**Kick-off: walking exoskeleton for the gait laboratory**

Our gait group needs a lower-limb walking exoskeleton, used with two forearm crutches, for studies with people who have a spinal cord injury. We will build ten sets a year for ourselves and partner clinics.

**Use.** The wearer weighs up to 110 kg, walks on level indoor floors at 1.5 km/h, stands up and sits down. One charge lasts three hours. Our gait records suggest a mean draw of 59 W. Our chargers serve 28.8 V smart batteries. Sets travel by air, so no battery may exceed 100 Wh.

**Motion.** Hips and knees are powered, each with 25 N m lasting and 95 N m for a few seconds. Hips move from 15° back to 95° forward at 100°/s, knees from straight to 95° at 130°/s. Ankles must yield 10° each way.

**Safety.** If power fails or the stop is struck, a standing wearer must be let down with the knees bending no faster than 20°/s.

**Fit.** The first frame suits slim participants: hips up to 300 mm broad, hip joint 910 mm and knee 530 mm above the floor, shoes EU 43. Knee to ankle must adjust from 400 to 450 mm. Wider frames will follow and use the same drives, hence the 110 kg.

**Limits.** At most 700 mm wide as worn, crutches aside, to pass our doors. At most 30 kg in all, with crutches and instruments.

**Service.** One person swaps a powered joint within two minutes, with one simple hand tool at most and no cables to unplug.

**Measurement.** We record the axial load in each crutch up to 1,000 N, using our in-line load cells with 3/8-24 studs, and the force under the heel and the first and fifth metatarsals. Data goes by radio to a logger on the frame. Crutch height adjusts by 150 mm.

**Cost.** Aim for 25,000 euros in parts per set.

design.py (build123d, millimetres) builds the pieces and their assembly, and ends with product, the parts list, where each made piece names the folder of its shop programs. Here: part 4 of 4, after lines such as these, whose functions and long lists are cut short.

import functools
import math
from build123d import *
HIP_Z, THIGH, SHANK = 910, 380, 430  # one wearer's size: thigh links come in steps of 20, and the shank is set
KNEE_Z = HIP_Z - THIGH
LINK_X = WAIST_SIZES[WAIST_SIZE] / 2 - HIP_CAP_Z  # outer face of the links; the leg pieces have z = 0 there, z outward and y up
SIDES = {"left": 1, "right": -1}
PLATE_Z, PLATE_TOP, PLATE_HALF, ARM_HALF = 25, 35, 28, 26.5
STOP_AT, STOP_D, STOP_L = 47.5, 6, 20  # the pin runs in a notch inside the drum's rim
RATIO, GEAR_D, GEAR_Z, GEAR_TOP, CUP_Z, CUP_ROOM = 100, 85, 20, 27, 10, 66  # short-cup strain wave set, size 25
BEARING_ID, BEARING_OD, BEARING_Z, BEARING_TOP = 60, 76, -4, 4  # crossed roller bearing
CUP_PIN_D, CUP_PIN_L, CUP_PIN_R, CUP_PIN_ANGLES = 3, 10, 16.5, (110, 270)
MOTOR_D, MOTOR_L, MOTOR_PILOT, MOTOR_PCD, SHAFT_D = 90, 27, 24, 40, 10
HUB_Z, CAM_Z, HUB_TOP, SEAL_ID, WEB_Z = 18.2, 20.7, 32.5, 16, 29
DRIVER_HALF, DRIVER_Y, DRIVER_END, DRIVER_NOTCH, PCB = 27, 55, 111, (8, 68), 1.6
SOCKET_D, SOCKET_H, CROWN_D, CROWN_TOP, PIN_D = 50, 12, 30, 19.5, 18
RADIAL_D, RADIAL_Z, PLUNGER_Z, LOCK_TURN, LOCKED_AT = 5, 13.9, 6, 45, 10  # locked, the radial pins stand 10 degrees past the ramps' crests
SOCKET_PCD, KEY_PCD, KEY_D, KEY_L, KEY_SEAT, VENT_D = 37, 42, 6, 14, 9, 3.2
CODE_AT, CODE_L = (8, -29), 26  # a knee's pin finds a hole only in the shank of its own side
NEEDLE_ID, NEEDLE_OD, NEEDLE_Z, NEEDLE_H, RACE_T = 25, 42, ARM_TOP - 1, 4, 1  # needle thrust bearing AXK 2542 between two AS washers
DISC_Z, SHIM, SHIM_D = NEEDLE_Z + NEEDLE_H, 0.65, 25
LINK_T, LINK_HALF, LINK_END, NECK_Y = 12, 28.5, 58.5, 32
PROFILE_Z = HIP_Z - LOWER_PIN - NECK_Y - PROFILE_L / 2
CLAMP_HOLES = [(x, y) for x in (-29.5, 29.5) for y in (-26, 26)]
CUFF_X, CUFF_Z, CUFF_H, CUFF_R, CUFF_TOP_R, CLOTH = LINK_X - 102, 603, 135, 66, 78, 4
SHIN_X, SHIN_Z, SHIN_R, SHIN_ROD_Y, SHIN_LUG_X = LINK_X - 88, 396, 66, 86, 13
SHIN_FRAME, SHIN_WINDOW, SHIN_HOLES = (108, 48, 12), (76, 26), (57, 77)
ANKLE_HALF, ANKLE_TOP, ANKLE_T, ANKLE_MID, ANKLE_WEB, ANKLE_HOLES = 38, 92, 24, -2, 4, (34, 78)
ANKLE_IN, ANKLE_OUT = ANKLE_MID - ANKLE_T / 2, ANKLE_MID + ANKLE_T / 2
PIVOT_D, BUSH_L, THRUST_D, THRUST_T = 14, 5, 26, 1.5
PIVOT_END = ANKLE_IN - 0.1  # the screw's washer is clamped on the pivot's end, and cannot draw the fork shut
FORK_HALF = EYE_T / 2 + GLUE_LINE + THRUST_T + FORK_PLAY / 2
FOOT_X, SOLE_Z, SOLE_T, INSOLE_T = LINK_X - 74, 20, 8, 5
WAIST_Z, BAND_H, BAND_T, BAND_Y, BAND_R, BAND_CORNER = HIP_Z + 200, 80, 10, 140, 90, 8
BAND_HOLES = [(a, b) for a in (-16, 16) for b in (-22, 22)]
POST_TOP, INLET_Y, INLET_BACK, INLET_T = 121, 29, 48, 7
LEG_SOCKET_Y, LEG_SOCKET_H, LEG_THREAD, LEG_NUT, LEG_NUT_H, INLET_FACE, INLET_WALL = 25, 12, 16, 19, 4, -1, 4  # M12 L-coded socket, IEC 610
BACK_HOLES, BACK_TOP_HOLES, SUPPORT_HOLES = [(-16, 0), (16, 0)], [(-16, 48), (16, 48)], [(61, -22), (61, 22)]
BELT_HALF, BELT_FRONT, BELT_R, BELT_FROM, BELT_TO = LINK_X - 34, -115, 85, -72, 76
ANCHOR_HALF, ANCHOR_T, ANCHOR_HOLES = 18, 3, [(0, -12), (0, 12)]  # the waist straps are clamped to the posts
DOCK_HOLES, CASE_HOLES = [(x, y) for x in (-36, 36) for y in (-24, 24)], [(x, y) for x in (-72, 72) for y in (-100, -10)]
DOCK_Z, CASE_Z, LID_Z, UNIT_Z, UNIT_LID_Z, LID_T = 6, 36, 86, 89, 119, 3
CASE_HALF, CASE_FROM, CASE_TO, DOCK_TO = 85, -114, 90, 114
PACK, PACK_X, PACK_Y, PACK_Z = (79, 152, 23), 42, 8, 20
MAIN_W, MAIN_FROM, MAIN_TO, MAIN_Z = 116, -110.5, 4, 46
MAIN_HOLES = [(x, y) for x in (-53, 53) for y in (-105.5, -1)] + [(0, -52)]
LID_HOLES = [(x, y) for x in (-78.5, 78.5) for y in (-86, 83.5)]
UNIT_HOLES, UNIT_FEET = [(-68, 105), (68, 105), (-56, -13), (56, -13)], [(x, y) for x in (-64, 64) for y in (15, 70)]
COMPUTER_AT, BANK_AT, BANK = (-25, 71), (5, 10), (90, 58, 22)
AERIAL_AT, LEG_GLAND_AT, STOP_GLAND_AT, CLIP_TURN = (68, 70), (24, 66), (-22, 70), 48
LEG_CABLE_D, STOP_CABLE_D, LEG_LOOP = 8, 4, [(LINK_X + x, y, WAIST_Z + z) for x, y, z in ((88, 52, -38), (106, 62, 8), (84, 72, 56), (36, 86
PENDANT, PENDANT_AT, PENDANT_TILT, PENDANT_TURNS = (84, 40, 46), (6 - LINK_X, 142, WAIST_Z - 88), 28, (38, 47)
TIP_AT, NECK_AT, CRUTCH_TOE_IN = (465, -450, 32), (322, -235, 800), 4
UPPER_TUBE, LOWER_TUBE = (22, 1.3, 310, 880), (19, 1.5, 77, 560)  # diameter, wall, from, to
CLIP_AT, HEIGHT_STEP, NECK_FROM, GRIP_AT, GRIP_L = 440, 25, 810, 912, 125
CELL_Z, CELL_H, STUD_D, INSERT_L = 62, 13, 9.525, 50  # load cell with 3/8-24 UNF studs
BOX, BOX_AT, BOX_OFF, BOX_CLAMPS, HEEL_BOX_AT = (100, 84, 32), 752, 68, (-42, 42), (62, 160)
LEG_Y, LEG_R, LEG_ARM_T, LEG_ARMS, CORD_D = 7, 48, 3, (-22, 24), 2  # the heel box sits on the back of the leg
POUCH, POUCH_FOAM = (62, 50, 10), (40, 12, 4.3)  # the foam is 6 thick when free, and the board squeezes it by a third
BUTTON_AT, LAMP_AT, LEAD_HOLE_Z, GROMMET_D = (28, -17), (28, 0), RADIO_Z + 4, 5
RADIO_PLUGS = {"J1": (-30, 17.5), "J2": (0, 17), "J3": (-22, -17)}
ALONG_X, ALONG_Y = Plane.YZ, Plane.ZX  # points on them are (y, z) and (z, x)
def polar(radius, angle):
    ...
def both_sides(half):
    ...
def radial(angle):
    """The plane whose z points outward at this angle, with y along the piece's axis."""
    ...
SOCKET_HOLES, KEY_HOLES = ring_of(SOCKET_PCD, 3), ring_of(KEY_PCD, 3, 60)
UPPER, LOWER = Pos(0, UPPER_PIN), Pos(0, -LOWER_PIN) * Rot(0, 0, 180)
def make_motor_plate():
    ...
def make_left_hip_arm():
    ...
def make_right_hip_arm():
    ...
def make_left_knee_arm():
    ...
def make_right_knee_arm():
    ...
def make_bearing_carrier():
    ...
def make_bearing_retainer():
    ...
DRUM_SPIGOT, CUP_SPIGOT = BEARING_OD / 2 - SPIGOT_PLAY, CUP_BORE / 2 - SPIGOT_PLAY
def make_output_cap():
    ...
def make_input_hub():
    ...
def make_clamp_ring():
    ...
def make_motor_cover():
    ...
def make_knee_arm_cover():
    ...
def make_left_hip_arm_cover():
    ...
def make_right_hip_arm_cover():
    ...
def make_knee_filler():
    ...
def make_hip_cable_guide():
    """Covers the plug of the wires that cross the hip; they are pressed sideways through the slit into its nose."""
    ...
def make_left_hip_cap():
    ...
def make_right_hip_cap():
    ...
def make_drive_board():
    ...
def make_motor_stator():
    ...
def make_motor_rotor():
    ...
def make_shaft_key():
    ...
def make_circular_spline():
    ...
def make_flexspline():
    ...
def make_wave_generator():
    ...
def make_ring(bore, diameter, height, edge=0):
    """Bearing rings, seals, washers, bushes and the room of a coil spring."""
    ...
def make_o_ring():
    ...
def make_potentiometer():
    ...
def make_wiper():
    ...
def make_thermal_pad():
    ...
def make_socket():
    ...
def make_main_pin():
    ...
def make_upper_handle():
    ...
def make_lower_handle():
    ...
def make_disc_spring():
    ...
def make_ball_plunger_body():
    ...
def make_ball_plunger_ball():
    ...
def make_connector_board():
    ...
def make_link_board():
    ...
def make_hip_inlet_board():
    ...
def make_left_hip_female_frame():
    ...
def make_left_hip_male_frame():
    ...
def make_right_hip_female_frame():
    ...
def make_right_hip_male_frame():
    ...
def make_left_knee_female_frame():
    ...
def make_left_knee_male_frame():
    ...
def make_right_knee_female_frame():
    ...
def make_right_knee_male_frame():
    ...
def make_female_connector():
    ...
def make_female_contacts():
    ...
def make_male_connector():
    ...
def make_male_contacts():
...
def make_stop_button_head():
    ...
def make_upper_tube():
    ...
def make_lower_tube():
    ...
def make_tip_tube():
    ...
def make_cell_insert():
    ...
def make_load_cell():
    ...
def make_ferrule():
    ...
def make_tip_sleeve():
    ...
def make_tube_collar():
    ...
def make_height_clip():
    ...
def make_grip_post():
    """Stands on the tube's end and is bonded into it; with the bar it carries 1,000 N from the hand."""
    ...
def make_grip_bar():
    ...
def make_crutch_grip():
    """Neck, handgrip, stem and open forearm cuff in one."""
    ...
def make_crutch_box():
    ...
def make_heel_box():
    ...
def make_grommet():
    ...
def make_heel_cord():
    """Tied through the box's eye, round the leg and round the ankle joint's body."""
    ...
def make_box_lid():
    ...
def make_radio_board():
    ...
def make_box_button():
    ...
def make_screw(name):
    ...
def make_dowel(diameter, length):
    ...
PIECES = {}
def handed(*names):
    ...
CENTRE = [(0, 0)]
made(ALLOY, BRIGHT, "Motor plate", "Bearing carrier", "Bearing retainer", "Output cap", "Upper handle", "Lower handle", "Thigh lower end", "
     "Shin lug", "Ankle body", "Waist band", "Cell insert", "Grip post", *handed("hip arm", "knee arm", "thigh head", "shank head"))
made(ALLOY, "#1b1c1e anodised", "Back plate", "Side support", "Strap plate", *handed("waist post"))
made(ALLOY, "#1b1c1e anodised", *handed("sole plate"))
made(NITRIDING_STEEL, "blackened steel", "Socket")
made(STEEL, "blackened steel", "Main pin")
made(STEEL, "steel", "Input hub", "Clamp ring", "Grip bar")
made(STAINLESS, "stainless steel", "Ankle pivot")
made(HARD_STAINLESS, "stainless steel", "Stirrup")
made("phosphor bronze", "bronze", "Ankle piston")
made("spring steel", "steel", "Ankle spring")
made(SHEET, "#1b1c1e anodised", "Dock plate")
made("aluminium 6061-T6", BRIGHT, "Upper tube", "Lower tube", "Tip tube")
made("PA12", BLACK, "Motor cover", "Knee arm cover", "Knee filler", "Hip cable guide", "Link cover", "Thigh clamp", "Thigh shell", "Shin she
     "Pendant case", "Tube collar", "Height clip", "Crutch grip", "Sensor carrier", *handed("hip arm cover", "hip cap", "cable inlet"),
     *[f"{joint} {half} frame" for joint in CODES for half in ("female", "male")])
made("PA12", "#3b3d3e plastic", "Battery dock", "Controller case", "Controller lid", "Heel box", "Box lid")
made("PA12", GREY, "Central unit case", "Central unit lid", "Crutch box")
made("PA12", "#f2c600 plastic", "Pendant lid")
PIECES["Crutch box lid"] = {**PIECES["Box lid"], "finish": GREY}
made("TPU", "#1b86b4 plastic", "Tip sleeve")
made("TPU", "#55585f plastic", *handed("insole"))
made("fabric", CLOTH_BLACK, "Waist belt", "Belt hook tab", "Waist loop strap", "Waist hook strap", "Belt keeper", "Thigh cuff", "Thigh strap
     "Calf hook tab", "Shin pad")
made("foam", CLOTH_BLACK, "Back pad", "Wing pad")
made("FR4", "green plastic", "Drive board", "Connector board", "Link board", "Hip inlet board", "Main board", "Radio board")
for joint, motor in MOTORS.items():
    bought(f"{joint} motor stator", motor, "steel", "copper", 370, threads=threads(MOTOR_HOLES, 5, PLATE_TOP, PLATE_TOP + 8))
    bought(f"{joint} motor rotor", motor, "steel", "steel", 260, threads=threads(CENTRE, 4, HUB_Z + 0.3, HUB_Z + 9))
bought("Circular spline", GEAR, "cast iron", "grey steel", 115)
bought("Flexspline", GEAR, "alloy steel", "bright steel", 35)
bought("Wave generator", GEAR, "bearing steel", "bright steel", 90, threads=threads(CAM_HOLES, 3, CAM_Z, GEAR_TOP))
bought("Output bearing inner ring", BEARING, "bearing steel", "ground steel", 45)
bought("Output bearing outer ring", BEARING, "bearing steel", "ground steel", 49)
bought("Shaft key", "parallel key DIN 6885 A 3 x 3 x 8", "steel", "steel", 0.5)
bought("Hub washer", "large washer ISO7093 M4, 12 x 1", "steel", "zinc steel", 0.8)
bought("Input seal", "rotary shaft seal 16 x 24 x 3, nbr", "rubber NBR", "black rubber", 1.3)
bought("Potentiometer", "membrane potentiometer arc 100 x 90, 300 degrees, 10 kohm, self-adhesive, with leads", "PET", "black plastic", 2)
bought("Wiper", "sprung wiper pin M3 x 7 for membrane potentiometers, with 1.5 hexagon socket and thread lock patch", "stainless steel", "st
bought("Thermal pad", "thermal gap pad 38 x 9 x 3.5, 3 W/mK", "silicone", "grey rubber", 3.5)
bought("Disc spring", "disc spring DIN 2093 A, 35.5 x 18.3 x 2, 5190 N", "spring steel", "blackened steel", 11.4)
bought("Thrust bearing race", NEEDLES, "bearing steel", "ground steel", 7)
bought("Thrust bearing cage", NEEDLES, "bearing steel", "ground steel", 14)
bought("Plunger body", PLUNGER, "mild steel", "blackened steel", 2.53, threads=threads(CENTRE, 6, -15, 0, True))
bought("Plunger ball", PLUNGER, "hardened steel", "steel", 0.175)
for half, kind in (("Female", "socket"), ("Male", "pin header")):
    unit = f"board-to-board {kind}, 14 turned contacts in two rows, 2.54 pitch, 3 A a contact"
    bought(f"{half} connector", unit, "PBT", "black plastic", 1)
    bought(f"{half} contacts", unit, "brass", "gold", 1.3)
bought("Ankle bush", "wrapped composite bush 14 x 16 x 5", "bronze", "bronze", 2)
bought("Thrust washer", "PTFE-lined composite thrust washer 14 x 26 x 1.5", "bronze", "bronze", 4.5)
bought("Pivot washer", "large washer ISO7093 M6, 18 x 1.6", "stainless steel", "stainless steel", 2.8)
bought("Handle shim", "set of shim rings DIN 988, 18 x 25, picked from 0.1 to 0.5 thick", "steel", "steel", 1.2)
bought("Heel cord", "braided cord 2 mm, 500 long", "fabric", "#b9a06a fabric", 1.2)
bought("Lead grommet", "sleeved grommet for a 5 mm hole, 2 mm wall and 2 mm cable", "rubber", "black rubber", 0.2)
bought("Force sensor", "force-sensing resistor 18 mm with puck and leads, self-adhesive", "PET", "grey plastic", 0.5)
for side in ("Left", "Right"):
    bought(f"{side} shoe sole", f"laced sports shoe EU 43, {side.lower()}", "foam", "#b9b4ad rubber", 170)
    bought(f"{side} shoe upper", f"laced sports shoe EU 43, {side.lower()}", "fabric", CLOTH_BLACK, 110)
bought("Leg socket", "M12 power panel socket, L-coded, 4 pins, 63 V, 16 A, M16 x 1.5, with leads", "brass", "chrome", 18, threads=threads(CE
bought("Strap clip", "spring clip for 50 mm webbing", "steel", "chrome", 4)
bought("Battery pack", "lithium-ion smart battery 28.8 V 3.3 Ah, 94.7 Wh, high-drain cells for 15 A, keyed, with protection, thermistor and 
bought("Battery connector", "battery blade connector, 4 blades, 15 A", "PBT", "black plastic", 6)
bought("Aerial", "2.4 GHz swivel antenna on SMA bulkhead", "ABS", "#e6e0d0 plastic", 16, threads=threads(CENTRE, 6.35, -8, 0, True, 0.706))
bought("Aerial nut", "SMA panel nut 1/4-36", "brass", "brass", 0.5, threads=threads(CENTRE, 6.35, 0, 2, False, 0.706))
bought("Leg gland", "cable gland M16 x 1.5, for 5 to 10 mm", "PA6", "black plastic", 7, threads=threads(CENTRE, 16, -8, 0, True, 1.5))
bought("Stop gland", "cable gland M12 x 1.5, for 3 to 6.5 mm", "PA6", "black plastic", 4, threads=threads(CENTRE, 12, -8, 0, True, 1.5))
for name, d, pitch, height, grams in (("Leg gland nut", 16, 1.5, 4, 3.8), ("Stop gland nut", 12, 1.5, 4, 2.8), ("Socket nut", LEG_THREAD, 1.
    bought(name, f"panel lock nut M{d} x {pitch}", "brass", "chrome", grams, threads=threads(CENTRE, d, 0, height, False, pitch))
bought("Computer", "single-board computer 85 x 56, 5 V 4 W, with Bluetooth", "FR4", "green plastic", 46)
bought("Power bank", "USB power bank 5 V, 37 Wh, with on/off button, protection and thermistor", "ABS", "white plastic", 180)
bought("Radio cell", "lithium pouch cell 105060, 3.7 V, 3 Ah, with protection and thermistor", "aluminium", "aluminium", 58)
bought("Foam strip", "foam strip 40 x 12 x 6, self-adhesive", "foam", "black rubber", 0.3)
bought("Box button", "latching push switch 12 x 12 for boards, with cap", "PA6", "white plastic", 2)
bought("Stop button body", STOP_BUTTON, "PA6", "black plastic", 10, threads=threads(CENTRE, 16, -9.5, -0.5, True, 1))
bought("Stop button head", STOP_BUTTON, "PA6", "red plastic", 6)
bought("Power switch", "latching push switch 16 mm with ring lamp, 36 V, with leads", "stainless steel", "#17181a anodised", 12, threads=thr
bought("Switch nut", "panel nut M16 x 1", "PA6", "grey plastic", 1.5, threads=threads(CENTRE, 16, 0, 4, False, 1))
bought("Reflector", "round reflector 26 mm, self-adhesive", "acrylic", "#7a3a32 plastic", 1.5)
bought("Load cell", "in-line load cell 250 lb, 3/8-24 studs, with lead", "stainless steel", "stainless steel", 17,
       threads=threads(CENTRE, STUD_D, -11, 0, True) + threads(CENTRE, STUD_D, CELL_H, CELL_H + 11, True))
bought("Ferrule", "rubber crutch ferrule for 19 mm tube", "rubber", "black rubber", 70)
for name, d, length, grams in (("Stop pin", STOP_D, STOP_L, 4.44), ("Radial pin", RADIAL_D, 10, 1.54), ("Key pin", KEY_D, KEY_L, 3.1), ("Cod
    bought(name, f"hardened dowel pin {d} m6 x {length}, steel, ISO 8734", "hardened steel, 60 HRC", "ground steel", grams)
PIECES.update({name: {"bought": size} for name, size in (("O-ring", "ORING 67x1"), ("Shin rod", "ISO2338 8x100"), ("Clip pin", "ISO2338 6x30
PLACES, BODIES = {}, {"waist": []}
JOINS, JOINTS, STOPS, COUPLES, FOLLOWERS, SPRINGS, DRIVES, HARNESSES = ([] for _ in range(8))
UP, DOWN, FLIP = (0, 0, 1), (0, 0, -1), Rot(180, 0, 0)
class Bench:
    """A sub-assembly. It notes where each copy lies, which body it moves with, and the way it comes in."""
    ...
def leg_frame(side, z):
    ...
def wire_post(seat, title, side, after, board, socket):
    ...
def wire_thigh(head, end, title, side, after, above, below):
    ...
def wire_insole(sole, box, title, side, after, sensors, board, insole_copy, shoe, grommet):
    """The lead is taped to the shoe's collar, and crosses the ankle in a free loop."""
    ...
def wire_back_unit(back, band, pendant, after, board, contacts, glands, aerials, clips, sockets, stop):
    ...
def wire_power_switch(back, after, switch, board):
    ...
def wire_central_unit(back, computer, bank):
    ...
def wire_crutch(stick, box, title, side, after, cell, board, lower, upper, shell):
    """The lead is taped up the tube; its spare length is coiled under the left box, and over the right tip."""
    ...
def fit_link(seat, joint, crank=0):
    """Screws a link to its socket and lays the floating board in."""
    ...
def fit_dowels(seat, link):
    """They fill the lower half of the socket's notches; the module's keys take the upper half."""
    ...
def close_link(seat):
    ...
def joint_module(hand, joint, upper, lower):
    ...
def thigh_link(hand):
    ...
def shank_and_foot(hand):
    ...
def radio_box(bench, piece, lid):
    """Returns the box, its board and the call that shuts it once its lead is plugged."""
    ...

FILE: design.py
def fit_leg(main, hand):
    side, title = SIDES[hand], hand.capitalize()
    thigh, shank = f"{hand} thigh", f"{hand} shank"
    hip, knee = main.at(leg_frame(side, HIP_Z)), main.at(leg_frame(side, KNEE_Z), thigh)
    hip.take(joint_module(hand, "hip", "waist", thigh))
    board, laid, seat = fit_link(hip.at(UPPER), f"{title} hip")
    box = seat.aside(f"{hand} inlet")
    box.put(f"{title} cable inlet")
    box.put("Socket nut", Pos(side * INLET_BACK, LEG_SOCKET_Y, INLET_FACE - INLET_WALL - LEG_NUT_H), way=(-side, 0, 0))
    socket = box.put("Leg socket", Pos(side * INLET_BACK, LEG_SOCKET_Y, INLET_FACE))
    wire_post(seat, title, side, laid, board, socket)
    seat.take(box, DOWN, 40)
    seat.screws("Button screw M3x12", [(side * x, INLET_Y + 12) for x in (-8, 18)], -LINK_T - INLET_T, -1)
    close_link(seat)
    hip.take(thigh_link(hand), DOWN)
    above, _, upper_seat = fit_link(hip.at(LOWER, thigh), f"{title} hip", side)
    knee.take(joint_module(hand, "knee", thigh, shank))
    below, laid, lower_seat = fit_link(knee.at(UPPER), f"{title} knee")
    wire_thigh(hip.at(LOWER), knee.at(UPPER), title, side, laid, above, below)
    close_link(upper_seat)
    close_link(lower_seat)
    lower_leg, *foot = shank_and_foot(hand)
    knee.take(lower_leg, path=[(0, 0, -20), (-side * 400, 0, 0)])
    knee.at(LOWER, shank).screws("Countersunk screw M6x22", SOCKET_HOLES, -LINK_T, -1)
    return socket, *foot


def fit_braces(main, hand, insole_frame, sensors, ankle_body):
    """The straps run round the outside of the shells, so that no pull goes through the pads' tape."""
    side, title = SIDES[hand], hand.capitalize()
    brace = Bench(f"{hand} thigh brace", f"{hand} thigh", Pos(side * CUFF_X, 0, CUFF_Z) * Rot(0, 0, 90 - 90 * side))
    shell = brace.put("Thigh shell")
    brace.put("Thigh cuff", Rot(0, 0, 180 - side * CUFF_OPENS), way=(-1, 0, 0), travel=60, join=(shell, "glue"))  # hook-and-loop tape
    strap = brace.put("Thigh strap", Pos(STRAP_OFF, 0) * Rot(0, 0, 180 - side * STRAP_OPENS), way=DOWN, travel=140, join=(shell, "glue"))  # hook-and-loop tape
    brace.at(Pos(STRAP_OFF, 0) * Rot(0, 0, -side * TAB_AT)).put("Thigh hook tab", way=(1, 0, 0), join=(strap, "sew"))
    main.take(brace, path=[(-side * 14, 0, 0), (0, -250, 0)])
    link = main.at(leg_frame(side, PROFILE_Z) * Pos(0, 0, -LINK_T / 2), brace.body)
    link.put("Thigh clamp")
    link.screws("Tapping screw 2.9x19", CLAMP_HOLES, 4)

    shin = Bench(f"{hand} shin brace", f"{hand} shank", Plane((side * (LINK_X - LINK_T), 0, SHIN_Z), (side, 0, 0), (0, -1, 0)).location)
    frame, lugs = shin.put("Shin frame"), [(SHIN_MID + x, 0) for x in (-SHIN_LUG_X, SHIN_LUG_X)]
    shin.put("Shin lug", *[Pos(*p) for p in lugs])
    shin.put("Shin rod", Pos(SHIN_MID - SHIN_FRAME[0] / 2, 0, SHIN_ROD_Y) * Rot(0, 90, 0), way=(-1, 0, 0), travel=110, join=(frame, "press"))
    shin.screws("Set screw M4x6", lugs, SHIN_ROD_Y + 10)
    leg = shin.at(shin.frame.inverse() * Pos(side * SHIN_X, 0, SHIN_Z))
    cradle = leg.aside("shell")
    shell = cradle.put("Shin shell")
    strap = cradle.put("Calf strap", Pos(0, -CALF_OFF), path=[(0, -8, 0), (0, 0, -140)], join=(shell, "glue"))  # hook-and-loop tape
    cradle.put("Calf hook tab", Pos(0, -CALF_OFF, sum(CALF_STRAP[3:]) / 2) * Rot(0, 90 - 90 * side, 0), way=(0, 1, 0), join=(strap, "sew"))
    leg.take(cradle, (0, 1, 0))
    shin.screws("Countersunk screw M4x12", lugs, SHIN_R + 0.5, -1)
    leg.put("Shin pad", travel=150, join=(shell, "glue"))  # hook-and-loop tape
    main.take(shin, (0, -1, 0), 220)
    main.at(leg_frame(side, KNEE_Z) * LOWER, shin.body).screws("Countersunk screw M6x20", [(side * x, SHIN_Y) for x in SHIN_HOLES], 0)

    foot = main.at(Pos(side * FOOT_X, 0, 0), f"{hand} foot")
    sole, upper = foot.copy(f"{title} shoe sole"), foot.copy(f"{title} shoe upper")
    foot.step([sole, upper], DOWN, 0, in_place="tied")  # the shoe is pulled over foot and plate, and laced
    JOINS.append([f"{title} sole plate-1", sole, "rests"])  # the wearer's foot holds it down
    heel = foot.at(Plane((0, *HEEL_BOX_AT), (-1, 0, 0), (0, 1, 0)).location, shin.body)
    box, shell, board, shut = radio_box(Bench(f"{hand} heel", heel.body, heel.frame, main.steps), "Heel box", "Box lid")
    grommet = box.put("Lead grommet", Pos(RADIO_PLUGS["J3"][0], -BOX[1] / 2, LEAD_HOLE_Z) * Rot(90, 0, 0), way=(0, -1, 0), travel=20, join=(shell, "snap"))
    heel.take(box, travel=150)
    for y in LEG_ARMS:
        cord = foot.at(body=shin.body).put("Heel cord", Pos(0, LEG_Y, HEEL_BOX_AT[1] + y) * Rot(0, 90 - 90 * side, 0), in_place="tied", join=(ankle_body, "tie"))
        JOINS.append([cord, shell, "tie"])
    wire_insole(insole_frame, heel, title, side, cord, sensors, board, f"{title} insole-1", upper, grommet)
    shut()


def fit_waist(main):
    band = main.at(Pos(0, 0, WAIST_Z))
    band.put("Waist band")
    for hand, side in SIDES.items():
        post = main.at(leg_frame(side, HIP_Z) * UPPER)
        fit_dowels(post, post.put(f"{hand.capitalize()} waist post", way=DOWN, travel=40))
        band.screws("Button screw M6x20", BAND_HOLES, side * (LINK_X + BAND_T), side, ALONG_X)


def fit_belt(main):
    band, front = main.at(Pos(0, 0, WAIST_Z)), (0, -1, 0)
    plate = band.put("Back plate", way=front, travel=260)
    supports = [band.put("Side support", place, way=front, travel=200) for place in (Location(), Rot(0, 180, 0))]
    band.screws("Button screw M5x14", BACK_HOLES, -BELT_BACK, 1, Plane.XZ)
    band.screws("Button screw M5x12", both_sides(SUPPORT_HOLES), SUPPORT_T - BAND_Y, 1, Plane.XZ)
    band.put("Back pad", Plane.XZ.offset(-BELT_BACK).location, way=front, travel=260, join=(plate, "glue"))
    for way in (1, -1):
        band.put("Wing pad", wing_plane(way).offset(min(way, 0) * PAD_T).location, way=front, travel=260, join=(plate, "glue"))
    straps = []
    for side, piece in ((1, "Waist loop strap"), (-1, "Waist hook strap")):
        half = band.at(Rot(0, 90 - 90 * side, 0))
        straps.append(half.put(piece, way=front, travel=160))
        anchor = half.at(ALONG_X.offset(LINK_X - LINK_T - STRAP_T - ANCHOR_T).location)
        anchor.put("Strap plate", way=DOWN, travel=10)
        anchor.screws("Button screw M5x14", ANCHOR_HOLES, 0, -1)
    cloth = band.put("Waist belt", travel=170)
    band.put("Belt hook tab", Plane.XZ.offset(-BELT_FRONT).location, way=front, join=(cloth, "sew"))
    band.put("Belt keeper", Plane.XZ.offset(2 * STRAP_T - BELT_FRONT).location * Pos(28, 0), way=front, join=(straps[1], "sew"))
    for layer, side in enumerate((1, -1)):
        corner = Pos(side * (BELT_HALF - BELT_R), BELT_FRONT + BELT_R) * radial(-90 + 35 * side).location
        band.at(corner).put("Strap clip", Pos(0, 0, BELT_R + layer * STRAP_T), join=(straps[layer], "clamp"))
    JOINS.extend([cloth, other, "glue"] for other in (plate, *supports))  # hook-and-loop tape


def fit_back_unit(main, sockets):
    band, back = main.at(Pos(0, 0, WAIST_Z)), main.at(Plane((0, BAND_Y + BAND_T, WAIST_Z), (-1, 0, 0), (0, 1, 0)).location)
    back.put("Dock plate")
    back.screws("Countersunk screw M5x12", DOCK_HOLES, DOCK_Z)
    dock, wells = back.put("Battery dock"), [Pos(x, PACK_Y, PACK_Z) for x in (-PACK_X, PACK_X)]
    contacts = [back.put("Battery connector", well, way=(0, 1, 0), travel=130, join=(dock, "glue")) for well in wells]
    case = back.put("Controller case")
    back.screws("Button screw M4x40", CASE_HOLES, CASE_Z + 4.7)
    board = back.put("Main board", Pos(0, 0, MAIN_Z), path=[(0, 5, 0), (0, 0, 70)])
    back.screws("Tapping screw 2.9x9.5", MAIN_HOLES, MAIN_Z + PCB)
    walls = [back.at(Plane((way * CASE_HALF, 0, 0), (0, 0, -way), (way, 0, 0)).location) for way in (-1, 1)]
    glands, aerials, clips = [], [], []
    for wall, side in zip(walls, (1, -1)):
        glands.append(wall.put("Leg gland", Pos(side * LEG_GLAND_AT[1], LEG_GLAND_AT[0]), travel=30))
        wall.put("Leg gland nut", Pos(side * LEG_GLAND_AT[1], LEG_GLAND_AT[0], -6.5), path=[(0, 0, -15), (side * 40, 0, 0)])
        aerials.append(wall.put("Aerial", Pos(side * AERIAL_AT[1], AERIAL_AT[0]), travel=30))
        wall.put("Aerial nut", Pos(side * AERIAL_AT[1], AERIAL_AT[0], -4.5), path=[(0, 0, -15), (side * 40, 0, 0)])
        clips.append(band.put("Cable clip", clip_place(side)))
    band.screws("Button screw M4x10", CLIP_HOLES, BAND_H / 2 + 3)
    stop_gland = walls[1].put("Stop gland", Pos(-STOP_GLAND_AT[1], STOP_GLAND_AT[0]), travel=30)
    walls[1].put("Stop gland nut", Pos(-STOP_GLAND_AT[1], STOP_GLAND_AT[0], -6.5), path=[(0, 0, -15), (-40, 0, 0)])
    switch = walls[0].put("Power switch", Pos(STOP_GLAND_AT[1], STOP_GLAND_AT[0]), travel=30)
    wire_power_switch(back, walls[0].put("Switch nut", Pos(STOP_GLAND_AT[1], STOP_GLAND_AT[0], -6.5), path=[(0, 0, -19), (40, 0, 0)]), switch, board)

    pendant = main.at(PENDANT_PLACE)
    main.put("Pendant case", PENDANT_PLACE, way=(-1, 1, 0))
    for seat in PENDANT_SEATS:
        band.screws("Button screw M4x16", CENTRE, HANGER_T, on=seat)
    pendant_gland = pendant.put("Stop gland", Pos(-PENDANT[0] / 2, 0, PENDANT_GLAND_Z) * Rot(0, -90, 0), path=[(-10, 0, 0), (0, -60, 0)])
    pendant.put("Stop gland nut", Pos(6 - PENDANT[0] / 2, 0, PENDANT_GLAND_Z) * Rot(0, -90, 0), path=[(12, 0, 0), (0, 0, 40)])
    face = pendant.aside("stop button")
    face.put("Pendant lid")
    button = face.copy("Stop button body", Pos(BUTTON_X, 0))
    face.step([button, face.copy("Stop button head", Pos(BUTTON_X, 0), "stop button")], UP, 50)
    face.put("Switch nut", Pos(BUTTON_X, 0, -LID_T - 4), way=DOWN)
    face.joint("stop button", "slide", "waist", (BUTTON_X, 0, 24), DOWN, range=[0, 4])
    pendant.take(face)
    wire_back_unit(back, band, pendant, f"@{face.name}", board, contacts, glands, aerials, clips, sockets, (stop_gland, pendant_gland, button))
    pendant.screws("Tapping screw 2.9x9.5", PENDANT_SCREWS, 0)

    back.put("Controller lid")
    back.screws("Tapping screw 2.9x9.5", LID_HOLES, UNIT_Z)
    back.put("Battery pack", *wells, way=(0, 1, 0), travel=120, join=(dock, "snap"))
    back.put("Central unit case")
    back.screws("Tapping screw 2.9x9.5", UNIT_FEET, UNIT_Z + 2)
    computer = back.put("Computer", Pos(*COMPUTER_AT, UNIT_Z + 7))
    back.screws("Tapping screw 2.2x6.5", COMPUTER_HOLES, UNIT_Z + 7 + PCB)
    wire_central_unit(back, computer, back.put("Power bank", Pos(*BANK_AT, UNIT_Z + 2)))
    back.put("Central unit lid")
    back.screws("Tapping screw 2.9x9.5", UNIT_HOLES, UNIT_LID_Z + LID_T)


def clip_place(side):
    return Pos(*band_point(side, CLIP_TURN), BAND_H / 2) * Rot(0, 0, 90 - side * (90 - CLIP_TURN))


def crutch(hand):
    side = SIDES[hand]
    tip, neck = (Vector(side * x, y, z) for x, y, z in (TIP_AT, NECK_AT))
    axis = (neck - tip).normalized()
    stick = Bench(f"{hand} crutch", f"{hand} crutch", Plane(tip, Vector(0, 1, 0).cross(axis), axis).location * Rot(0, 0, -side * CRUTCH_TOE_IN))
    lower = stick.put("Lower tube")
    stick.put("Cell insert", Pos(0, 0, CELL_Z + CELL_H), way=DOWN, join=(lower, "glue"))
    cell = stick.put("Load cell", Pos(0, 0, CELL_Z) * Rot(0, 0, 90), way=DOWN)  # thread lock on both studs
    foot = stick.aside("tip")
    stub = foot.put("Tip tube")
    foot.put("Cell insert", Pos(0, 0, CELL_Z) * FLIP, join=(stub, "glue"))
    ferrule = foot.put("Ferrule", way=DOWN, join=(stub, "press"))
    foot.put("Tip sleeve", way=DOWN, join=(ferrule, "press"))
    stick.take(foot, DOWN)
    top = stick.aside("top")
    upper = top.put("Upper tube")
    post = top.put("Grip post", join=(upper, "glue"))
    grip = top.put("Crutch grip", travel=130)
    top.put("Grip bar", way=(0, -1, 0), travel=140, join=(post, "glue"))
    top.screws("Tapping screw 2.9x9.5", [(NECK_FROM + 25, 0)], 14, 1, ALONG_Y)
    top.put("Reflector", Pos(0, 2 - GRIP_L, GRIP_AT) * Rot(90, 0, 0), way=(0, -1, 0), join=(grip, "glue"))
    mount = Plane((side * BOX_OFF, -BOX[2] / 2, BOX_AT), (0, 0, -side), (0, 1, 0)).location
    box, shell, board, shut = radio_box(stick.at(mount), "Crutch box", "Crutch box lid")
    top.take(box, DOWN, 520)
    top.at(mount).screws("Tapping screw 2.9x13", [(x, BOX_OFF + UPPER_TUBE[0] / 2 + 7.5) for x in BOX_CLAMPS], BOX[2] / 2 + 5)
    JOINS.append([shell, upper, "clamp"])
    top.put("Tube collar", way=DOWN, join=(upper, "glue"))
    stick.take(top, UP, 280)
    catch = stick.aside("clip", Pos(0, 0, CLIP_AT))
    clip = catch.put("Height clip")
    catch.put("Clip pin", Pos(0, UPPER_TUBE[0] / 2 + 6) * Rot(90, 0, 0), way=(0, -1, 0), join=(clip, "glue"))
    stick.take(catch, (0, 1, 0), 50)
    JOINS.append([clip, upper, "snap"])
    wire_crutch(stick, stick.at(mount), hand.capitalize(), side, f"@{catch.name}", cell, board, lower, upper, shell)
    shut()
    Bench(stick.name, stick.body, Pos(tip)).joint(stick.name, "slide", "waist", range=[0, 80], loose=True, holds_by="hand")  # free in the wearer's hand, with no guide on the frame
    return stick


def copies(piece, solid=None):
    solid = solid or make_screw(PIECES[piece]["bought"])
    return [place * solid for place in PLACES[piece]]


if __name__ == "__main__":
    main = Bench("frame", "waist")
    fit_waist(main)
    legs = {hand: fit_leg(main, hand) for hand in SIDES}
    for hand in SIDES:
        fit_braces(main, hand, *legs[hand][1:])
    fit_back_unit(main, [legs[hand][0] for hand in SIDES])
    fit_belt(main)
    for hand, side in SIDES.items():
        main.take(crutch(hand), (side, -1, 0), 300)

    assembly = Compound(children=[
        *copies("Waist band", make_waist_band()),  # Waist band
        *copies("Left waist post", make_left_waist_post()),  # Left waist post
        *copies("Key pin", make_dowel(KEY_D, KEY_L)),  # Key pin
        *copies("Right waist post", make_right_waist_post()),  # Right waist post
        *copies("Motor plate", make_motor_plate()),  # Motor plate
        *copies("Stop pin", make_dowel(STOP_D, STOP_L)),  # Stop pin
        *copies("Input seal", make_ring(SEAL_ID, MOTOR_PILOT, 3, 0.3)),  # Input seal
        *copies("Potentiometer", make_potentiometer()),  # Potentiometer
        *copies("Hip motor stator", make_motor_stator()),  # Hip motor stator
        *copies("Hip motor rotor", make_motor_rotor()),  # Hip motor rotor
        *copies("Shaft key", make_shaft_key()),  # Shaft key
        *copies("Wave generator", make_wave_generator()),  # Wave generator
        *copies("Input hub", make_input_hub()),  # Input hub
        *copies("Hub washer", make_ring(4.3, 12, 1)),  # Hub washer
        *copies("O-ring", make_o_ring()),  # O-ring
        *copies("Circular spline", make_circular_spline()),  # Circular spline
        *copies("Flexspline", make_flexspline()),  # Flexspline
        *copies("Clamp ring", make_clamp_ring()),  # Clamp ring
        *copies("Cup pin", make_dowel(CUP_PIN_D, CUP_PIN_L)),  # Cup pin
        *copies("Bearing carrier", make_bearing_carrier()),  # Bearing carrier
        *copies("Left hip arm", make_left_hip_arm()),  # Left hip arm
        *copies("Wiper", make_wiper()),  # Wiper
        *copies("Output bearing inner ring", make_ring(BEARING_ID, 67.9, BEARING_TOP - BEARING_Z, 0.3)),  # Output bearing inner ring
        *copies("Output bearing outer ring", make_ring(68, BEARING_OD, BEARING_TOP - BEARING_Z, 0.3)),  # Output bearing outer ring
        *copies("Bearing retainer", make_bearing_retainer()),  # Bearing retainer
        *copies("Output cap", make_output_cap()),  # Output cap
        *copies("Main pin", make_main_pin()),  # Main pin
        *copies("Radial pin", make_dowel(RADIAL_D, 10)),  # Radial pin
        *copies("Thrust bearing race", make_ring(NEEDLE_ID, NEEDLE_OD, RACE_T)),  # Thrust bearing race
        *copies("Thrust bearing cage", make_ring(NEEDLE_ID, NEEDLE_OD, NEEDLE_H - RACE_T)),  # Thrust bearing cage
        *copies("Disc spring", make_disc_spring()),  # Disc spring
        *copies("Handle shim", make_ring(PIN_D + 0.1, SHIM_D, SHIM)),  # Handle shim
        *copies("Upper handle", make_upper_handle()),  # Upper handle
        *copies("Socket", make_socket()),  # Socket
        *copies("Plunger ball", make_ball_plunger_ball()),  # Plunger ball
        *copies("Plunger body", make_ball_plunger_body()),  # Plunger body
        *copies("Lower handle", make_lower_handle()),  # Lower handle
        *copies("Connector board", make_connector_board()),  # Connector board
        *copies("Hip inlet board", make_hip_inlet_board()),  # Hip inlet board
        *copies("Link board", make_link_board()),  # Link board
        *copies("Male connector", make_male_connector()),  # Male connector
        *copies("Male contacts", make_male_contacts()),  # Male contacts
        *copies("Left hip male frame", make_left_hip_male_frame()),  # Left hip male frame
        *copies("Right hip male frame", make_right_hip_male_frame()),  # Right hip male frame
        *copies("Left knee male frame", make_left_knee_male_frame()),  # Left knee male frame
        *copies("Right knee male frame", make_right_knee_male_frame()),  # Right knee male frame
        *copies("Thermal pad", make_thermal_pad()),  # Thermal pad
        *copies("Drive board", make_drive_board()),  # Drive board
        *copies("Hip cable guide", make_hip_cable_guide()),  # Hip cable guide
        *copies("Left hip cap", make_left_hip_cap()),  # Left hip cap
        *copies("Left hip arm cover", make_left_hip_arm_cover()),  # Left hip arm cover
        *copies("Motor cover", make_motor_cover()),  # Motor cover
        *copies("Female connector", make_female_connector()),  # Female connector
        *copies("Female contacts", make_female_contacts()),  # Female contacts
        *copies("Left hip female frame", make_left_hip_female_frame()),  # Left hip female frame
        *copies("Right hip female frame", make_right_hip_female_frame()),  # Right hip female frame
        *copies("Left knee female frame", make_left_knee_female_frame()),  # Left knee female frame
        *copies("Right knee female frame", make_right_knee_female_frame()),  # Right knee female frame
        *copies("Left cable inlet", make_left_cable_inlet()),  # Left cable inlet
        *copies("Socket nut", make_panel_nut(LEG_THREAD, LEG_NUT, LEG_NUT_H)),  # Socket nut
        *copies("Leg socket", make_leg_socket()),  # Leg socket

        *copies("Link cover", make_link_cover()),  # Link cover
        *copies("Thigh profile", make_thigh_profile()),  # Thigh profile
        *copies("Left thigh head", make_left_thigh_head()),  # Left thigh head
        *copies("Thigh lower end", make_thigh_lower_end()),  # Thigh lower end
        *copies("Knee motor stator", make_motor_stator()),  # Knee motor stator
        *copies("Knee motor rotor", make_motor_rotor()),  # Knee motor rotor
        *copies("Left knee arm", make_left_knee_arm()),  # Left knee arm
        *copies("Code pin", make_dowel(KEY_D, CODE_L)),  # Code pin
        *copies("Knee filler", make_knee_filler()),  # Knee filler
        *copies("Knee arm cover", make_knee_arm_cover()),  # Knee arm cover
        *copies("Stirrup", make_stirrup()),  # Stirrup
        *copies("Ankle bush", make_ring(PIVOT_D + 0.02, PIVOT_D + 2.05, BUSH_L, 0.3)),  # Ankle bush
        *copies("Left sole plate", make_left_sole_plate()),  # Left sole plate
        *copies("Left insole", make_left_insole()),  # Left insole
        *copies("Sensor carrier", make_sensor_carrier()),  # Sensor carrier
        *copies("Force sensor", make_force_sensor()),  # Force sensor
        *copies("Ankle body", make_ankle_body()),  # Ankle body
        *copies("Shank bar", make_shank_bar()),  # Shank bar
        *copies("Ankle pivot", make_ankle_pivot()),  # Ankle pivot
        *copies("Thrust washer", make_ring(PIVOT_D + 0.25, THRUST_D, THRUST_T)),  # Thrust washer
        *copies("Pivot washer", make_ring(6.4, 18, 1.6)),  # Pivot washer
        *copies("Ankle piston", make_ankle_piston()),  # Ankle piston
        *copies("Ankle spring", make_ankle_spring()),  # Ankle spring
        *copies("Left shank head", make_left_shank_head()),  # Left shank head
        *copies("Right hip arm", make_right_hip_arm()),  # Right hip arm
        *copies("Right hip cap", make_right_hip_cap()),  # Right hip cap
        *copies("Right hip arm cover", make_right_hip_arm_cover()),  # Right hip arm cover
        *copies("Right cable inlet", make_right_cable_inlet()),  # Right cable inlet
        *copies("Right thigh head", make_right_thigh_head()),  # Right thigh head
        *copies("Right knee arm", make_right_knee_arm()),  # Right knee arm
        *copies("Right sole plate", make_right_sole_plate()),  # Right sole plate
        *copies("Right insole", make_right_insole()),  # Right insole
        *copies("Right shank head", make_right_shank_head()),  # Right shank head
        *copies("Thigh shell", make_thigh_shell()),  # Thigh shell
        *copies("Thigh cuff", make_thigh_cuff()),  # Thigh cuff
        *copies("Thigh strap", make_thigh_strap()),  # Thigh strap
        *copies("Thigh hook tab", make_thigh_hook_tab()),  # Thigh hook tab
        *copies("Thigh clamp", make_thigh_clamp()),  # Thigh clamp
        *copies("Shin frame", make_shin_frame()),  # Shin frame
        *copies("Shin lug", make_shin_lug()),  # Shin lug
        *copies("Shin rod", make_dowel(8, 100)),  # Shin rod
        *copies("Shin shell", make_shin_shell()),  # Shin shell
        *copies("Calf strap", make_calf_strap()),  # Calf strap
        *copies("Calf hook tab", make_calf_hook_tab()),  # Calf hook tab
        *copies("Shin pad", make_shin_pad()),  # Shin pad
        *copies("Left shoe sole", make_left_shoe_sole()),  # Left shoe sole
        *copies("Left shoe upper", make_left_shoe_upper()),  # Left shoe upper
        *copies("Heel box", make_heel_box()),  # Heel box
        *copies("Heel cord", make_heel_cord()),  # Heel cord
        *copies("Lead grommet", make_grommet()),  # Lead grommet
        *copies("Radio cell", make_slab(*POUCH, 2)),  # Radio cell
        *copies("Radio board", make_radio_board()),  # Radio board
        *copies("Box button", make_box_button()),  # Box button
        *copies("Foam strip", make_slab(*POUCH_FOAM, 0)),  # Foam strip
        *copies("Box lid", make_box_lid()),  # Box lid
        *copies("Right shoe sole", make_right_shoe_sole()),  # Right shoe sole
        *copies("Right shoe upper", make_right_shoe_upper()),  # Right shoe upper
        *copies("Dock plate", make_dock_plate()),  # Dock plate
        *copies("Battery dock", make_battery_dock()),  # Battery dock
        *copies("Battery connector", make_battery_connector()),  # Battery connector
        *copies("Controller case", make_controller_case()),  # Controller case
        *copies("Main board", make_main_board()),  # Main board
        *copies("Leg gland", make_gland(16, 19, 25, LEG_CABLE_D)),  # Leg gland
        *copies("Leg gland nut", make_panel_nut(16, 19, 4)),  # Leg gland nut
        *copies("Aerial", make_aerial()),  # Aerial
        *copies("Aerial nut", make_panel_nut(6.35, 8, 2)),  # Aerial nut
        *copies("Cable clip", make_cable_clip()),  # Cable clip
        *copies("Stop gland", make_gland(12, 15, 22, STOP_CABLE_D)),  # Stop gland
        *copies("Stop gland nut", make_panel_nut(12, 15, 4)),  # Stop gland nut
        *copies("Power switch", make_power_switch()),  # Power switch
        *copies("Pendant case", make_pendant_case()),  # Pendant case
        *copies("Pendant lid", make_pendant_lid()),  # Pendant lid
        *copies("Stop button body", make_stop_button_body()),  # Stop button body
        *copies("Stop button head", make_stop_button_head()),  # Stop button head
        *copies("Switch nut", make_panel_nut(16, 19, 4)),  # Switch nut
        *copies("Controller lid", make_controller_lid()),  # Controller lid
        *copies("Battery pack", make_battery_pack()),  # Battery pack
        *copies("Central unit case", make_central_unit_case()),  # Central unit case
        *copies("Computer", make_computer()),  # Computer
        *copies("Power bank", make_slab(*BANK, 6)),  # Power bank
        *copies("Central unit lid", make_central_unit_lid()),  # Central unit lid
        *copies("Back plate", make_back_plate()),  # Back plate
        *copies("Side support", make_side_support()),  # Side support
        *copies("Back pad", make_back_pad()),  # Back pad
        *copies("Wing pad", make_wing_pad()),  # Wing pad
        *copies("Waist belt", make_waist_belt()),  # Waist belt
        *copies("Belt hook tab", make_belt_hook_tab()),  # Belt hook tab
        *copies("Waist loop strap", make_waist_loop_strap()),  # Waist loop strap
        *copies("Waist hook strap", make_waist_hook_strap()),  # Waist hook strap
        *copies("Strap plate", make_strap_plate()),  # Strap plate
        *copies("Belt keeper", make_belt_keeper()),  # Belt keeper
        *copies("Strap clip", make_strap_clip()),  # Strap clip
        *copies("Lower tube", make_lower_tube()),  # Lower tube
        *copies("Cell insert", make_cell_insert()),  # Cell insert
        *copies("Load cell", make_load_cell()),  # Load cell
        *copies("Tip tube", make_tip_tube()),  # Tip tube
        *copies("Ferrule", make_ferrule()),  # Ferrule
        *copies("Tip sleeve", make_tip_sleeve()),  # Tip sleeve
        *copies("Upper tube", make_upper_tube()),  # Upper tube
        *copies("Grip post", make_grip_post()),  # Grip post
        *copies("Crutch grip", make_crutch_grip()),  # Crutch grip
        *copies("Grip bar", make_grip_bar()),  # Grip bar
        *copies("Reflector", make_ring(0, 25.6, 2)),  # Reflector
        *copies("Crutch box", make_crutch_box()),  # Crutch box
        *copies("Tube collar", make_tube_collar()),  # Tube collar
        *copies("Height clip", make_height_clip()),  # Height clip
        *copies("Clip pin", make_dowel(6, 30)),  # Clip pin
        *copies("Crutch box lid", make_box_lid()),  # Crutch box lid
        *copies("Button screw M6x20, thread lock"),  # Button screw M6x20, thread lock
        *copies("Countersunk screw M5x12, thread lock"),  # Countersunk screw M5x12, thread lock
        *copies("Countersunk screw M3x8, thread lock"),  # Countersunk screw M3x8, thread lock
        *copies("Button screw M4x8, thread lock"),  # Button screw M4x8, thread lock
        *copies("Cap screw M3x20, thread lock"),  # Cap screw M3x20, thread lock
        *copies("Countersunk screw M3x10, thread lock"),  # Countersunk screw M3x10, thread lock
        *copies("Countersunk screw M4x12, thread lock"),  # Countersunk screw M4x12, thread lock
        *copies("Cap screw M5x20, thread lock"),  # Cap screw M5x20, thread lock
        *copies("Countersunk screw M8x45, thread lock"),  # Countersunk screw M8x45, thread lock
        *copies("Countersunk screw M8x20, thread lock"),  # Countersunk screw M8x20, thread lock
        *copies("Button screw M2.5x8, thread lock"),  # Button screw M2.5x8, thread lock
        *copies("Button screw M2.5x6, thread lock"),  # Button screw M2.5x6, thread lock
        *copies("Cap screw M3x10, thread lock"),  # Cap screw M3x10, thread lock
        *copies("Countersunk screw M3x14, thread lock"),  # Countersunk screw M3x14, thread lock
        *copies("Button screw M3x8, thread lock"),  # Button screw M3x8, thread lock
        *copies("Countersunk screw M6x22, thread lock"),  # Countersunk screw M6x22, thread lock
        *copies("Tapping screw 2.2x6.5"),  # Tapping screw 2.2x6.5
        *copies("Button screw M3x12, thread lock"),  # Button screw M3x12, thread lock
        *copies("Countersunk screw M2.5x14, thread lock"),  # Countersunk screw M2.5x14, thread lock
        *copies("Button screw M6x12, thread lock"),  # Button screw M6x12, thread lock
        *copies("Countersunk screw M5x14, thread lock"),  # Countersunk screw M5x14, thread lock
        *copies("Countersunk screw M5x20, thread lock"),  # Countersunk screw M5x20, thread lock
        *copies("Button screw M5x14, thread lock"),  # Button screw M5x14, thread lock
        *copies("Set screw M16x16, thread lock"),  # Set screw M16x16, thread lock
        *copies("Tapping screw 2.9x19"),  # Tapping screw 2.9x19
        *copies("Set screw M4x6, thread lock"),  # Set screw M4x6, thread lock
        *copies("Countersunk screw M6x20, thread lock"),  # Countersunk screw M6x20, thread lock
        *copies("Tapping screw 2.9x9.5"),  # Tapping screw 2.9x9.5
        *copies("Button screw M4x40, thread lock"),  # Button screw M4x40, thread lock
        *copies("Button screw M4x10, thread lock"),  # Button screw M4x10, thread lock
        *copies("Button screw M4x16, thread lock"),  # Button screw M4x16, thread lock
        *copies("Button screw M5x12, thread lock"),  # Button screw M5x12, thread lock
        *copies("Tapping screw 2.9x13"),  # Tapping screw 2.9x13
    ])

    product = {
        "name": "Lower-limb walking exoskeleton with crutches",
        "yearly": 10,
        "pieces": PIECES,
        "bodies": BODIES,
        "joins": JOINS,
        "joints": sorted(JOINTS, key=lambda joint: not joint["name"].endswith(("hip", "knee", "ankle"))),
        "stops": STOPS,
        "couples": COUPLES,
        "followers": FOLLOWERS,
        "springs": SPRINGS,
        "drives": DRIVES,
        "balances": True,  # it walks; the wearer keeps the balance with the crutches
        # +BATT, 28.8 V, 15 A peak: two packs, each through its blade connector, "pack" harness, a 20 A fuse and two selector FETs, whose diodes keep one pack from charging the other.
        # Either pack carries the 15 A alone: each pole has two wires and two contacts.
        # +28V, 7.5 A a leg: through three soft-start FETs, stop relay, an 8 A time-lag fuse and a shunt, by "leg cable", "post", hip "crossing" and "thigh", with the leg's CAN pair, to each joint's "bus".
        # The controller shares the 15 A out: a joint takes 4.6 A at rated torque and full speed, and a knee 8.8 A for the seconds of 110 N m at 30 degrees a second.
        # Both knees hold 110 N m on 11.5 A, and rise with it at up to 15 degrees a second: at the limit the controller gives up speed, not torque.
        # +3V3, 1 A: step-down converter on the main board, started by "Power switch"; its lamp and the buzzer tell of armed drives and a low pack. +5V and +3V3, 0.2 A: on each drive board.
        # Each motor: its drive board's bridge, by "phases"; Hall sensors and encoder by "feedback"; the output potentiometer by "angle". There are no holding brakes and no fans.
        # Stop button, by "Stop cable": it opens both the relay and the FETs, and the controller reads it. Without supply or enable, a relay on each drive board falls back and shorts
        # the motor's phases: 145 N m s at the joint, so that a knee under 54 N m sinks at about 15 degrees a second.
        # 3.7 V, 0.3 A: a cell in each radio box, for its board and its "load cell" or "insole". 5 V, 1 A: the power bank, for the computer.
        "harnesses": HARNESSES,
        "order": main.steps,
        "show": [move for lead, trail in (("left", "right"), ("right", "left")) for move in (
            {"move": {f"{lead} hip": 48, f"{lead} knee": 62, f"{lead} ankle": 0, f"{trail} hip": 0, f"{trail} knee": 0, f"{trail} ankle": 0}, "seconds": 1.2},
            {"move": {f"{lead} hip": 24, f"{lead} knee": 4, f"{lead} ankle": -8, f"{trail} hip": -18, f"{trail} knee": 4, f"{trail} ankle": 13}, "seconds": 1})]
        + [{"move": {"left hip": 34, "left knee": 52, "left ankle": 0, "right hip": 0, "right knee": 0, "right ankle": 0}, "seconds": 1},
           {"move": {"left hip": 0, "left knee": 0}, "seconds": 0.8}],
        "tolerances": {piece: {"general": "ISO 2768-mK", "features": features} for piece, features in {
            "Motor plate": [{"at": [0, 0, PLATE_Z + 1], "d": GEAR_D, "size": "H6"}, {"at": [0, 0, WEB_Z + 3], "d": MOTOR_PILOT, "size": "H7"}],
            "Bearing carrier": [{"at": [0, 0, GEAR_Z + 1], "d": GEAR_D, "size": "H6"}, {"at": [0, 0, 0], "d": BEARING_ID, "size": "h6"}, {"at": [BEARING_ID / 2 + 1, 0, BEARING_TOP], "place": 0.05}],
            "Output cap": [{"at": [0, 0, BEARING_Z - 1], "d": 2 * DRUM_SPIGOT, "size": "js6"}, {"at": [0, 0, CUP_Z + 0.6], "d": 2 * CUP_SPIGOT, "size": "js6"},
                           {"at": [BEARING_OD / 2 - 1.5, 0, BEARING_Z], "place": 0.05}],
            "Socket": [{"at": [*polar(SOCKET_D / 2 - 2, 30), SOCKET_H], "place": 0.03}],
            "Ankle body": [{"at": [0, -10, z], "place": 0.04} for z in (ANKLE_IN, ANKLE_MID - FORK_HALF, ANKLE_MID + FORK_HALF, ANKLE_OUT)],
            "Ankle pivot": [{"at": [5, 0, PIVOT_END], "place": 0.03}, {"at": [8.5, 0, ANKLE_OUT], "place": 0.03}],
            **{arm: [{"at": [0, 0, 0], "d": BEARING_OD, "size": "H6"}, {"at": [BEARING_OD / 2 - 1, 0, BEARING_TOP], "place": 0.05}] for arm in handed("hip arm", "knee arm")}}.items()},
        "carries": [{"on": ["Left insole-1", "Right insole-1"], "newtons": 1080}],
        "spec": {"grams": 26850, "volts": 28.8, "watts": 59, "run_hours": 3,  # 23 kg, an estimate of 3.5 kg for crutches, shoes and sensor kit, and 0.35 kg for the grips' cores
                 "loads": [{"on": "Shin shell-1", "newtons": 820, "way": [0, -1, 0]},  # a knee's peak of 110 N m
                           {"on": "Back plate-1", "newtons": 1290, "way": [0, 1, 0], "at": [0, BELT_BACK, WAIST_Z - 170]},  # that of both hips
                           {"on": "Left sole plate-1", "newtons": 1080, "way": [0, 0, 1], "at": [FOOT_X, -105, SOLE_Z]},  # the wearer on the ball of one foot
                           {"on": "Crutch grip-1", "newtons": 1000}]},  # the most that is measured; half of wearer and frame is 650
    }
